**To:** Design
**From:** Engineering manager, kitchen tools
**Subject:** Jar lifter tongs, kick-off

Home canners lower filled preserving jars into a pot of boiling water and lift them out again, upright and one at a time. They need hand tongs that grip a wet jar by its neck and keep the fingers out of the steam. We will sell them alone and in canning kits, 200,000 a year.

**Jars**
- Regular: band 72 mm across, neck below it 66 mm.
- Wide mouth: band 89 mm, neck below it 83 mm.
- A full litre jar weighs 1.5 kg.

**Targets**
- Jaws open to at least 100 mm clear, to go down over a lid.
- The wet 1.5 kg jar is held with a squeeze of 40 N or less, at a friction of 0.3, even where the jaws have nothing to catch under.
- A 40 N squeeze leaves no permanent bend.
- Holding a wide-mouth jar, the hand spans no more than 80 mm over the grips.
- With the jaws 50 mm under water, the grips stay at least 120 mm above it.
- Shut, it fits a kit compartment of 250 x 95 x 60 mm.
- Mass 160 g or less.
- Jaws stand 100 °C water and are safe near food; no bare metal bears on the glass. Nothing rusts in steam and splashes.
- Factory cost: aim for 1.50 euros.

**Shop and suppliers**
We are a general housewares maker: injection moulding, sheet presses, turning and milling, spot welding, wire forming, drilling, powder coating, tumbling and polishing, and hand assembly. We have no plating or dipping tanks. Outside suppliers offer fasteners, springs, castings, rubber parts and drawn or rolled metal.

**Design reasoning**

**What the jar asks of the hand**

1. **Load case.** The jar weighs 1.5 x 9.81 = 14.7 N. With nothing to catch under, two opposite contacts at a friction of 0.3 must each press with 14.7 / (2 x 0.3) = 24.5 N. The hand may give 40 N, so the tongs must pass on at least 0.61 of the squeeze.

2. **Crossed arms, not a sprung U.** A one-piece U is cheaper, but its hinge is at the top end. In 250 mm of length, with the hand 170 mm from the jaw tips, the hand sits at most 80 mm from the bend. Holding the jar then takes 24.5 x 250 / 80 = 77 N. Arms that cross at a pivot between hand and jar avoid this.

3. **Arm lengths.** The jaw crown is 123.7 mm from the pivot along the tool and the roller 91.5 mm, a ratio of 0.74. The squeeze is 24.5 / 0.74 = 33 N. A 125 mm handle would ease it, but would spread the hand to about 85 mm on a wide-mouth band. At 91.5 mm the spread is about 70 mm.

**Wire frames that pass a lid wider than themselves**

4. **Two like frames of bent wire.** The cost aim decides this. Wire makes almost no scrap, and one frame design serves both sides, the second turned over. There is no spring or latch; the hand opens and closes the tool. Two pivots 73 mm apart resist the twist of a swinging jar better than one.

5. **Legs inside the width of the band.** Legs standing outside an 89 mm band would need over 100 mm with their coat, and the compartment allows 95. So the legs run 73 to 77 mm apart and pass in front of and behind the lid. Straight legs would leave only about 83 mm clear 20 mm above the jaw. A knee 70.5 mm from the pivot carries them out round the band.

6. **A leaning bow.** Each jaw is a bow with R30 sides and an R44 crown. Stood square to the tool, the two bows would make it 63 mm deep when shut, over the 60 mm limit. Leaning 49 degrees, they make it 51 mm. The lean also puts the crown 16.5 mm beyond the kinks where the legs turn into the bow, so it can close below a band.
   - Regular jar: at 13 degrees open the crowns are 67 mm apart, under the 72 mm band, and the kinks clear it at 77 mm.
   - Wide-mouth jar: at 27 degrees the four kinks bear on the 89 mm band and hold it by friction.

**Wire thick enough for the squeeze, light enough for the hand**

7. **4 mm wire.** At 40 N each handle leg carries 20 N, or 20 x 91.5 = 1,830 N·mm at the pivot. The worst round section is just past the flat on the jaw side: 1,830 x (1 - 13.5 / 123.7) = 1,630 N·mm. Divided by a section modulus of 6.28 mm³, that is 260 MPa. Wire of 3 mm would see about 615 MPa. Wire of 5 mm would weigh about 168 g in the frames alone.

8. **Cold-drawn stainless 304, 500 MPa proof stress.** Softened 304 yields near 210 MPa and would bend. Plated mild steel would wear bare where the pivots rub.

**Pivots in a wire too thin to drill**

9. **Half-lapped flats.** A 3.2 mm hole in round 4 mm wire leaves 0.4 mm each side. Each leg is therefore swaged to a flat 1.6 mm thick and 8.4 mm wide, which leaves 2.6 mm. The flat keeps about the wire's section area, so the metal moves mainly sideways. Its back is flush with one side of the wire, so two flats lap and the crossing legs lie only 0.7 mm out of line.

10. **Bought rivets.** Semi-tubular, 3 x 5 mm, truss head, stainless A2. The hole gives 0.2 mm of play, and clinching to a stop leaves 0.2 mm along the axis. The solid part of the shank crosses the joint between the flats.

**Soft jaws and turning grips**

11. **Jaw coat.** Plasticised PVC, 75 Shore A, food grade, rated 105 °C, 1 mm thick. It covers the last 107 mm of the frame and starts clear of the flats. Dipping is the usual way to make such a skin, but we have no tank, so it is moulded over the primed wire. It ends on one plane square to the tool, so a dipping supplier could make the same part.

12. **Rollers.** Black polypropylene, 13.5 x 70 mm. They turn under the fingers as the arms swing. Each also hides the frame's two cut ends, 15 mm deep. The 40 mm gap between the ends lets the frames be linked.

13. **Ties.** A 3 mm stainless wire is welded across the two legs of each handle, 15 mm from the roller's axis. Without it, a push along a roller has only to spread the legs about 15 mm to spring a wire end out of its bore, and a boiling jar can fall. The ends can't be reached once the roller is on, so the tie sits beside it, on the side toward the other handle, where it stands out less than the roller. Welding softens the legs there to about 210 MPa, but at 40 N they see only 20 x 15 / 6.28 = 48 MPa.

**Making, at 200,000 a year**

- **Frame:** wire bent from the coil; flats swaged in a press die; both holes drilled in line in one jig, since pivots out of line bind; tumbled and polished. This asks for one wire size, true arcs, and flats on straight lengths. The tightest inside radius is 4 mm, one wire diameter.
- **Jaw coat:** moulded with the frame as insert. This asks for an even wall and a parting along the widest line.
- **Roller:** injection moulded, with two side cores meeting mid-bore. This asks for 0.5 degrees of draft.
- **Tie:** cut from straight 3 mm wire, its ends chamfered; tumbled and polished.

**Assembly**

1. Prime and heat each finished jaw; mould its coat.
2. Link the frames through the gaps between their wire ends, hollow sides of the jaws facing, and line up the flats.
3. Spring one pair of handle legs 30 mm further apart, slide in a roller, and let the wire ends close into its bore. Repeat. I estimate 290 MPa in the flats, to be tested.
4. Swing the handles apart and weld a tie across each pair of legs. Brush the weld marks bright, since steel tinted by heat rusts first.
5. Put both rivets in from outside and clinch them inside. This comes last, because the rivets tie the legs together and make them harder to spread.
6. Check the swing and lift a weighted wet jar.

**Check against the brief**

| Target | Verdict |
| --- | --- |
| 100 mm clear | Met: about 110 mm at the kinks at 45 degrees; the arms go on to 121 degrees |
| Wet jar at 40 N or less | Met by calculation: 33 N at the crowns, at most 24.5 x 107.2 / 91.5 = 29 N at the kinks on a wide-mouth jar; wet friction to be tested |
| No set at 40 N | Met with the hand centred on the roller: 260 against 500 MPa. At the roller's end one leg takes 75/80 of the squeeze, about 488 MPa: too close to call, so to be tested there |
| Hand span 80 mm | Met: about 70 mm |
| Grips 120 mm above water | Met: about 148 mm holding a wide-mouth jar, 134 mm spread to 45 degrees; only past about 58 degrees, wider than a lid needs, do they come below 120 mm |
| 250 x 95 x 60 mm | Met: 225 x 85 x 51 mm |
| 160 g | Met: about 150 g (frames 108, rollers 16, coats 10, ties 9, rivets 1, rounded up) |
| 100 °C, food, no metal on glass | Heat and food met by grade; no metal on glass to be checked on moulded jaws; coat life to be tested |
| No rust | To be tested; water can sit between the flats and at the ties' welds |
| 1.50 euros | Not costed; wire, one frame design and no spring serve it; two ties and their four welds add to it |

**Trade-offs I accept**

- Wide-mouth jars are held by friction only.
- A centred squeeze of about 77 N (40 x 500 / 260) starts to bend the legs, and a strong hand can exceed that.
- The rollers are up to 4.8 mm thick in the wall, which slows moulding and may leave sink marks.

**To prove before release**

- If a tie's weld breaks, a push along the roller can spring a wire end out of its bore, and a boiling jar can fall. The ties must pass a pull test.
- The flats are not annealed after swaging, and the tightest bends are at one wire diameter. Both need watching for cracks, as a broken leg drops the jar too: samples must bear repeated 40 N squeezes uncracked, or get thicker flats and wider bends, which the model doesn't have.
- The wire can shift in the coat mould and thin the skin on one side. A thin place may split and bare the metal to the glass, so pins in the mould hold the wire central and draw back before the PVC sets, to leave no bare spot where the jaw meets the glass. Sample jaws must be cut open to check the wall.

design.py (build123d, millimetres) builds the pieces and their assembly, and ends with product, the parts list, where each made piece names the folder of its shop programs. Its other words: bodies: what moves as one, the first standing still; joins: how the copies of a body hold; joints: a tree, each at 0 in the pose drawn; holds_by: the pair that keeps a setting, or hand, or load; lifted: off the floor for this move; flexible: thin and springy; stops: copies that meet at the end of a range; order: each copy with the way it comes from, and how far; show: about six seconds of the product at work; stands: false if it is held, hung or bolted down; set: formed after fitting; carries: the load of its use; yearly: how many are made in a year; spec: the ratings, loads, sizes and flows of such a product.

FILE: design.py
"""Jar lifter: two like wire frames, crossed and riveted, with coated jaws and a roller on each handle."""
from math import radians, sin, tan

from build123d import *


# Frame: origin midway between its pivots, jaw toward +x and up, pivot axis along y
WIRE_D = 4
WIRE_STOCK = "1.4301 +C800 to EN 10088-3, bright drawn: proof stress 500 MPa or more, tensile 800 to 1000"
BEND_R, KNEE_R = 6, 12  # centre-line radii: corners, knees
PIVOT_SPAN, HANDLE_SPAN, JAW_SPAN = 73, 80, 77  # between the legs
CROSS = 16  # slant of the legs through the pivot
SPLAY_AT, HANDLE_KNEE_AT, JAW_KNEE_AT = 18, 47, 70.5  # along that slant, from the pivot
HANDLE_ARM = 91.5
RETURN_L, RETURN_ANGLE = 42.5, 22  # from the jaw knee back toward the other jaw
# Bow, for Mason jars: its crown closes under a regular band (72, neck 66), its sides on a wide one (89, neck 83)
BOW_LEAN = 49  # of its plane, which the legs enter by a reverse kink
BOW_SIDE_R, BOW_CROWN_R = 30, 44
BOW_TOE, CROWN_TOE = 25, 50  # the wire toes in: as it leaves the kink, and where the crown begins
BOW_SIDE_AT = 11.5  # from the kink to where the side's tangents meet
STUB_L = 15  # wire end inside the roller
END_CHAMFER = 0.5

# Flats: flush with the wire's -y side, so that two frames make a half lap
FLAT_T = 1.6
FLAT_AT = 0.5  # its middle, from the pivot toward the jaw
FLAT_STEPS = [(8, 8.4), (10.5, 7.8), (12, 6.4)]  # (distance from its middle, width)
SHOULDER_AT = 13.5  # round again
LAP_GAP = 0.1
HOLE_D = 3.2

# Jaw coat
COAT_D = 6
COAT_X = 20  # the dip line: level when the frame hangs jaw down, so it crosses the legs at a slant
COAT_STOCK = "plasticised PVC, 75 Shore A, glossy red, food grade, 105 C"

# Roller
ROLLER_D, ROLLER_L, ROLLER_EDGE_R = 13.5, 70, 4
ROLLER_BORE = 4.5  # at the mouths
ROLLER_GAP = 0.2  # between the two when shut, taken up by their play on the wire
BORE_DRAFT = 0.5  # narrowing toward the middle

# Tie: a straight wire welded across the two legs of a handle, on the side toward the other handle
TIE_D = 3
TIE_ARM = 15  # from the roller's axis, along the legs

# Semi-tubular rivet 3 x 5, truss head: 1.6 of its tip is rolled over, to a stop that leaves the pivot its play
HEAD_D, HEAD_H, HEAD_RIM = 6.6, 1.4, 0.5
SHANK_D = 3
HEAD_GAP = 0.1
CLINCH_D, CLINCH_H, CLINCH_R = 4.2, 0.7, 0.5
HOLLOW_D = 2.1
SOLID_L = 2.6  # from the head to the hollow, past the lap

OPEN = 121  # until the shoulders of the flats meet

SLANT = Vector(1, 0, 0).rotate(Axis.Y, -CROSS)
LEG = Vector(0, PIVOT_SPAN / 2, 0)
FLAT_Y = (FLAT_T - WIRE_D) / 2
SHIFT = WIRE_D / 2 - FLAT_T - LAP_GAP / 2  # of each frame along the pivot axis
GRIP = HEAD_GAP + 2 * FLAT_T + LAP_GAP
BORE_WAIST = ROLLER_BORE - ROLLER_L * tan(radians(BORE_DRAFT))
ROLLER_AT = Vector(-HANDLE_ARM, 0, -(ROLLER_D + ROLLER_GAP) / 2)
HANDLE = (SLANT * -HANDLE_KNEE_AT - ROLLER_AT).normalized()  # along the legs, from the roller
TIE_AT = ROLLER_AT + HANDLE * TIE_ARM + HANDLE.rotate(Axis.Y, -90) * ((WIRE_D + TIE_D) / 2)
JAW_KNEE = LEG + SLANT * JAW_KNEE_AT
JAW_CORNER = JAW_KNEE + Vector(RETURN_L, (JAW_SPAN - PIVOT_SPAN) / 2, 0).rotate(Axis.Y, RETURN_ANGLE)
LEAN = Vector(1, 0, 0).rotate(Axis.Y, -BOW_LEAN)
BOW_SIDE = JAW_CORNER + Vector(BOW_SIDE_AT, 0, 0).rotate(Axis.Z, -BOW_TOE).rotate(Axis.Y, -BOW_LEAN)
BOW_APEX = BOW_SIDE - (0, BOW_SIDE.Y, 0) + LEAN * (BOW_SIDE.Y / tan(radians(CROWN_TOE)))  # where the crown's tangents meet
BOW_CROWN = BOW_APEX - LEAN * (BOW_CROWN_R / sin(radians(CROWN_TOE)) - BOW_CROWN_R)
FLAT_PLANES = [Plane(at + SLANT * FLAT_AT, x_dir=(0, 1, 0), z_dir=SLANT) for at in (LEG, -LEG)]
PIVOT_Z = BOW_CROWN.Z + COAT_D / 2


def both_legs(leg):
    """Corners and bend radii of a centre line that runs down one leg, round the bow and up the other."""
    leg = [*leg, (JAW_KNEE, KNEE_R), (JAW_CORNER, BEND_R), (BOW_SIDE, BOW_SIDE_R)]
    corners, radii = zip(*leg, (BOW_APEX, BOW_CROWN_R), *[(Vector(p.X, -p.Y, p.Z), r) for p, r in leg[::-1]])
    return corners, radii[1:-1]


FRAME_LINE = both_legs([
    (ROLLER_AT + (0, ROLLER_L / 2 - STUB_L, 0), 0),
    (ROLLER_AT + (0, HANDLE_SPAN / 2, 0), BEND_R),
    (SLANT * -HANDLE_KNEE_AT + (0, HANDLE_SPAN / 2, 0), KNEE_R),
    (LEG - SLANT * SPLAY_AT, KNEE_R),
])
JAW_LINE = both_legs([(LEG, 0)])


def make_rod(line, diameter):
    corners, radii = line
    with BuildPart() as rod:
        with BuildLine():
            FilletPolyline(*corners, radius=radii)
        with BuildSketch(Plane(corners[0], z_dir=corners[1] - corners[0])):
            Circle(diameter / 2)
        sweep()
    return rod.part


def make_flat():
    """The swaged length of a leg, along z."""
    with BuildPart() as flat:
        with BuildSketch(Plane.XY.offset(SHOULDER_AT)):
            Circle(WIRE_D / 2)
        for at, width in [*FLAT_STEPS[::-1], (0, FLAT_STEPS[0][1])]:
            with BuildSketch(Plane.XY.offset(at)), Locations((FLAT_Y, 0)):
                SlotOverall(width, FLAT_T, rotation=90)
        loft(ruled=True)
        mirror(about=Plane.XY)
    return flat.part


def make_swaged_wire():
    flat = make_flat()
    with BuildPart() as wire:
        add(make_rod(FRAME_LINE, WIRE_D))
        chamfer([face.edge() for face in wire.faces().filter_by(GeomType.PLANE)], END_CHAMFER)
        with Locations(*FLAT_PLANES):
            Box(2 * WIRE_D, 2 * WIRE_D, 2 * SHOULDER_AT, mode=Mode.SUBTRACT)
            add(flat)
    return wire.part


def make_frame():
    with BuildPart() as frame:
        add(make_swaged_wire())
        with Locations(*[Plane(at, z_dir=(0, 1, 0)) for at in (LEG, -LEG)]):
            Hole(HOLE_D / 2, WIRE_D)
    return frame.part


def make_jaw_coat():
    # One skin of vinyl, formed on the finished frame: in a mould, for want of a plastisol dip tank
    with BuildPart() as coat:
        add(make_rod(JAW_LINE, COAT_D))
        add(make_rod(JAW_LINE, WIRE_D), mode=Mode.SUBTRACT)
        split(bisect_by=Plane.YZ.offset(COAT_X))
    return coat.part


def make_roller():
    with BuildPart() as roller:
        Cylinder(ROLLER_D / 2, ROLLER_L)
        fillet(roller.edges().filter_by(GeomType.CIRCLE), ROLLER_EDGE_R)
        with Locations(Plane.XY, Plane.YX):
            Cone(BORE_WAIST / 2, ROLLER_BORE / 2, ROLLER_L / 2, align=(Align.CENTER, Align.CENTER, Align.MIN), mode=Mode.SUBTRACT)
    return roller.part


def make_tie():
    with BuildPart() as tie:
        Cylinder(TIE_D / 2, HANDLE_SPAN + WIRE_D)
        chamfer(tie.edges().filter_by(GeomType.CIRCLE), END_CHAMFER)
    return tie.part


def make_rivet():
    """As set; the head's underside lies on z = 0 and the shank points to -z."""
    with BuildPart() as rivet:
        with BuildSketch(Plane.XZ):
            with BuildLine():
                TangentArc((0, HEAD_H), (HEAD_D / 2, HEAD_RIM), tangent=(1, 0))
                Polyline((HEAD_D / 2, HEAD_RIM), (HEAD_D / 2, 0), (SHANK_D / 2, 0), (SHANK_D / 2, -GRIP),
                         (CLINCH_D / 2, -GRIP), (CLINCH_D / 2, -GRIP - CLINCH_H), (HOLLOW_D / 2, -GRIP - CLINCH_H),
                         (HOLLOW_D / 2, -SOLID_L), (0, -SOLID_L), (0, HEAD_H))
            make_face()
        revolve(axis=Axis.Z)
        fillet(rivet.edges().group_by(Axis.Z)[0], CLINCH_R)
    return rivet.part


if __name__ == "__main__":
    frame, coat, roller, tie, rivet = make_frame(), make_jaw_coat(), make_roller(), make_tie(), make_rivet()
    sides = [Pos(0, 0, PIVOT_Z) * Rot(turn, 0, 0) * Pos(0, SHIFT, 0) for turn in (0, 180)]
    assembly = Compound(children=[
        *[side * frame for side in sides],  # Frame
        *[side * coat for side in sides],  # Jaw coat
        *[side * Pos(ROLLER_AT) * Rot(90, 0, 0) * roller for side in sides],  # Roller
        *[side * Pos(TIE_AT) * Rot(90, 0, 0) * tie for side in sides],  # Tie
        *[side * Pos(0, -LEG.Y - WIRE_D / 2 - HEAD_GAP, 0) * Rot(90, 0, 0) * rivet for side in sides],  # Rivet
    ])


product = {
    "name": "Jar lifter",
    "yearly": 200000,
    "pieces": {
        # Flexible: its long legs spring 30 apart to take the roller
        "Frame": {"folder": "frame", "material": "stainless steel 304", "stock": WIRE_STOCK,
                  "finish": "polished stainless steel", "flexible": True},
        # Its PVC is a plasticised grade for boiling water
        "Jaw coat": {"folder": "jaw_coat", "material": "PVC", "stock": COAT_STOCK, "finish": "#e0101a plastic"},
        "Roller": {"folder": "roller", "material": "PP", "finish": "black plastic"},
        "Tie": {"folder": "tie", "material": "stainless steel 304", "stock": WIRE_STOCK,
                "finish": "polished stainless steel"},
        "Rivet": {"bought": "semi-tubular rivet 3 x 5, truss head, stainless A2", "material": "stainless steel 304",
                  "finish": "stainless steel", "set": True},
    },
    "bodies": {
        "lower jaw": ["Frame-2", "Jaw coat-2", "Tie-2", "Rivet-1"],
        "upper jaw": ["Frame-1", "Jaw coat-1", "Tie-1", "Rivet-2"],
        "lower roller": ["Roller-1"],
        "upper roller": ["Roller-2"],
    },
    "joins": [
        # The vinyl fuses round the hot, primed wire, and the bends lock it on
        ["Jaw coat-1", "Frame-1", "overmould"],
        ["Jaw coat-2", "Frame-2", "overmould"],
        ["Rivet-1", "Frame-2", "stake"],
        ["Rivet-2", "Frame-1", "stake"],
        ["Tie-1", "Frame-1", "weld"],
        ["Tie-2", "Frame-2", "weld"],
    ],
    "joints": [
        {"name": "open", "type": "hinge", "on": "lower jaw", "moves": "upper jaw", "at": [0, 0, PIVOT_Z],
         "axis": [0, -1, 0], "range": [0, OPEN], "holds_by": "hand", "lifted": True},
        {"name": "lower roll", "type": "hinge", "on": "upper jaw", "moves": "lower roller",
         "at": [ROLLER_AT.X, 0, PIVOT_Z + ROLLER_AT.Z], "axis": [0, 1, 0]},
        {"name": "upper roll", "type": "hinge", "on": "lower jaw", "moves": "upper roller",
         "at": [ROLLER_AT.X, 0, PIVOT_Z - ROLLER_AT.Z], "axis": [0, 1, 0]},
    ],
    "stops": [
        {"joint": "open", "at": 0, "between": ["Roller-1", "Roller-2"]},
        {"joint": "open", "at": OPEN, "between": ["Frame-1", "Frame-2"]},
    ],
    "order": [
        # Each frame is swaged and polished bare; then its coat is formed on it
        {"group": "lower", "steps": [{"put": ["Frame-2"]}, {"put": ["Jaw coat-2"], "from": [1, 0, 0], "travel": 110}]},
        {"group": "upper", "steps": [{"put": ["Frame-1"]}, {"put": ["Jaw coat-1"], "from": [1, 0, 0], "travel": 110}]},
        {"put": ["@lower"]},
        {"put": ["@upper"], "path": [[0, -30, 0], [0, 0, 60]]},  # the frames link through the gaps between their wire ends
        # One leg is sprung out; the roller comes between the wire ends, slides onto the other, and the leg is let into its bore
        {"put": ["Roller-1"], "path": [[0, -STUB_L, 0], [-30, 0, 0]]},
        {"put": ["Roller-2"], "path": [[0, STUB_L, 0], [-30, 0, 0]]},
        # Each tie comes in sideways between the handles and is welded to both legs
        {"put": ["Tie-1"], "path": [[0, 0, 2], [0, 90, 0]]},
        {"put": ["Tie-2"], "path": [[0, 0, -2], [0, 90, 0]]},
        {"put": ["Rivet-1"], "from": [0, -1, 0], "travel": 15},
        {"put": ["Rivet-2"], "from": [0, 1, 0], "travel": 15},
    ],
    "show": [
        {"move": {"open": 62, "lower roll": 90, "upper roll": -90}, "seconds": 1.5},  # spread over the jar
        {"move": {"open": 27, "lower roll": 40, "upper roll": -40}, "seconds": 1},  # on a wide-mouth band
        {"move": {"open": 45, "lower roll": 65, "upper roll": -65}, "seconds": 1},
        {"move": {"open": 13, "lower roll": 20, "upper roll": -20}, "seconds": 1.5},  # under a regular band
        {"move": {"open": 0, "lower roll": 0, "upper roll": 0}, "seconds": 1},
    ],
    "stands": False,  # held in the hand
    "carries": [{"on": ["Jaw coat-1", "Jaw coat-2"], "newtons": 15, "way": [1, 0, 0]}],  # a full litre jar
    "spec": {"size": [225, 84, None], "grams": 150, "loads": [{"joint": "open", "newtons": 40}]},  # rated squeeze
}
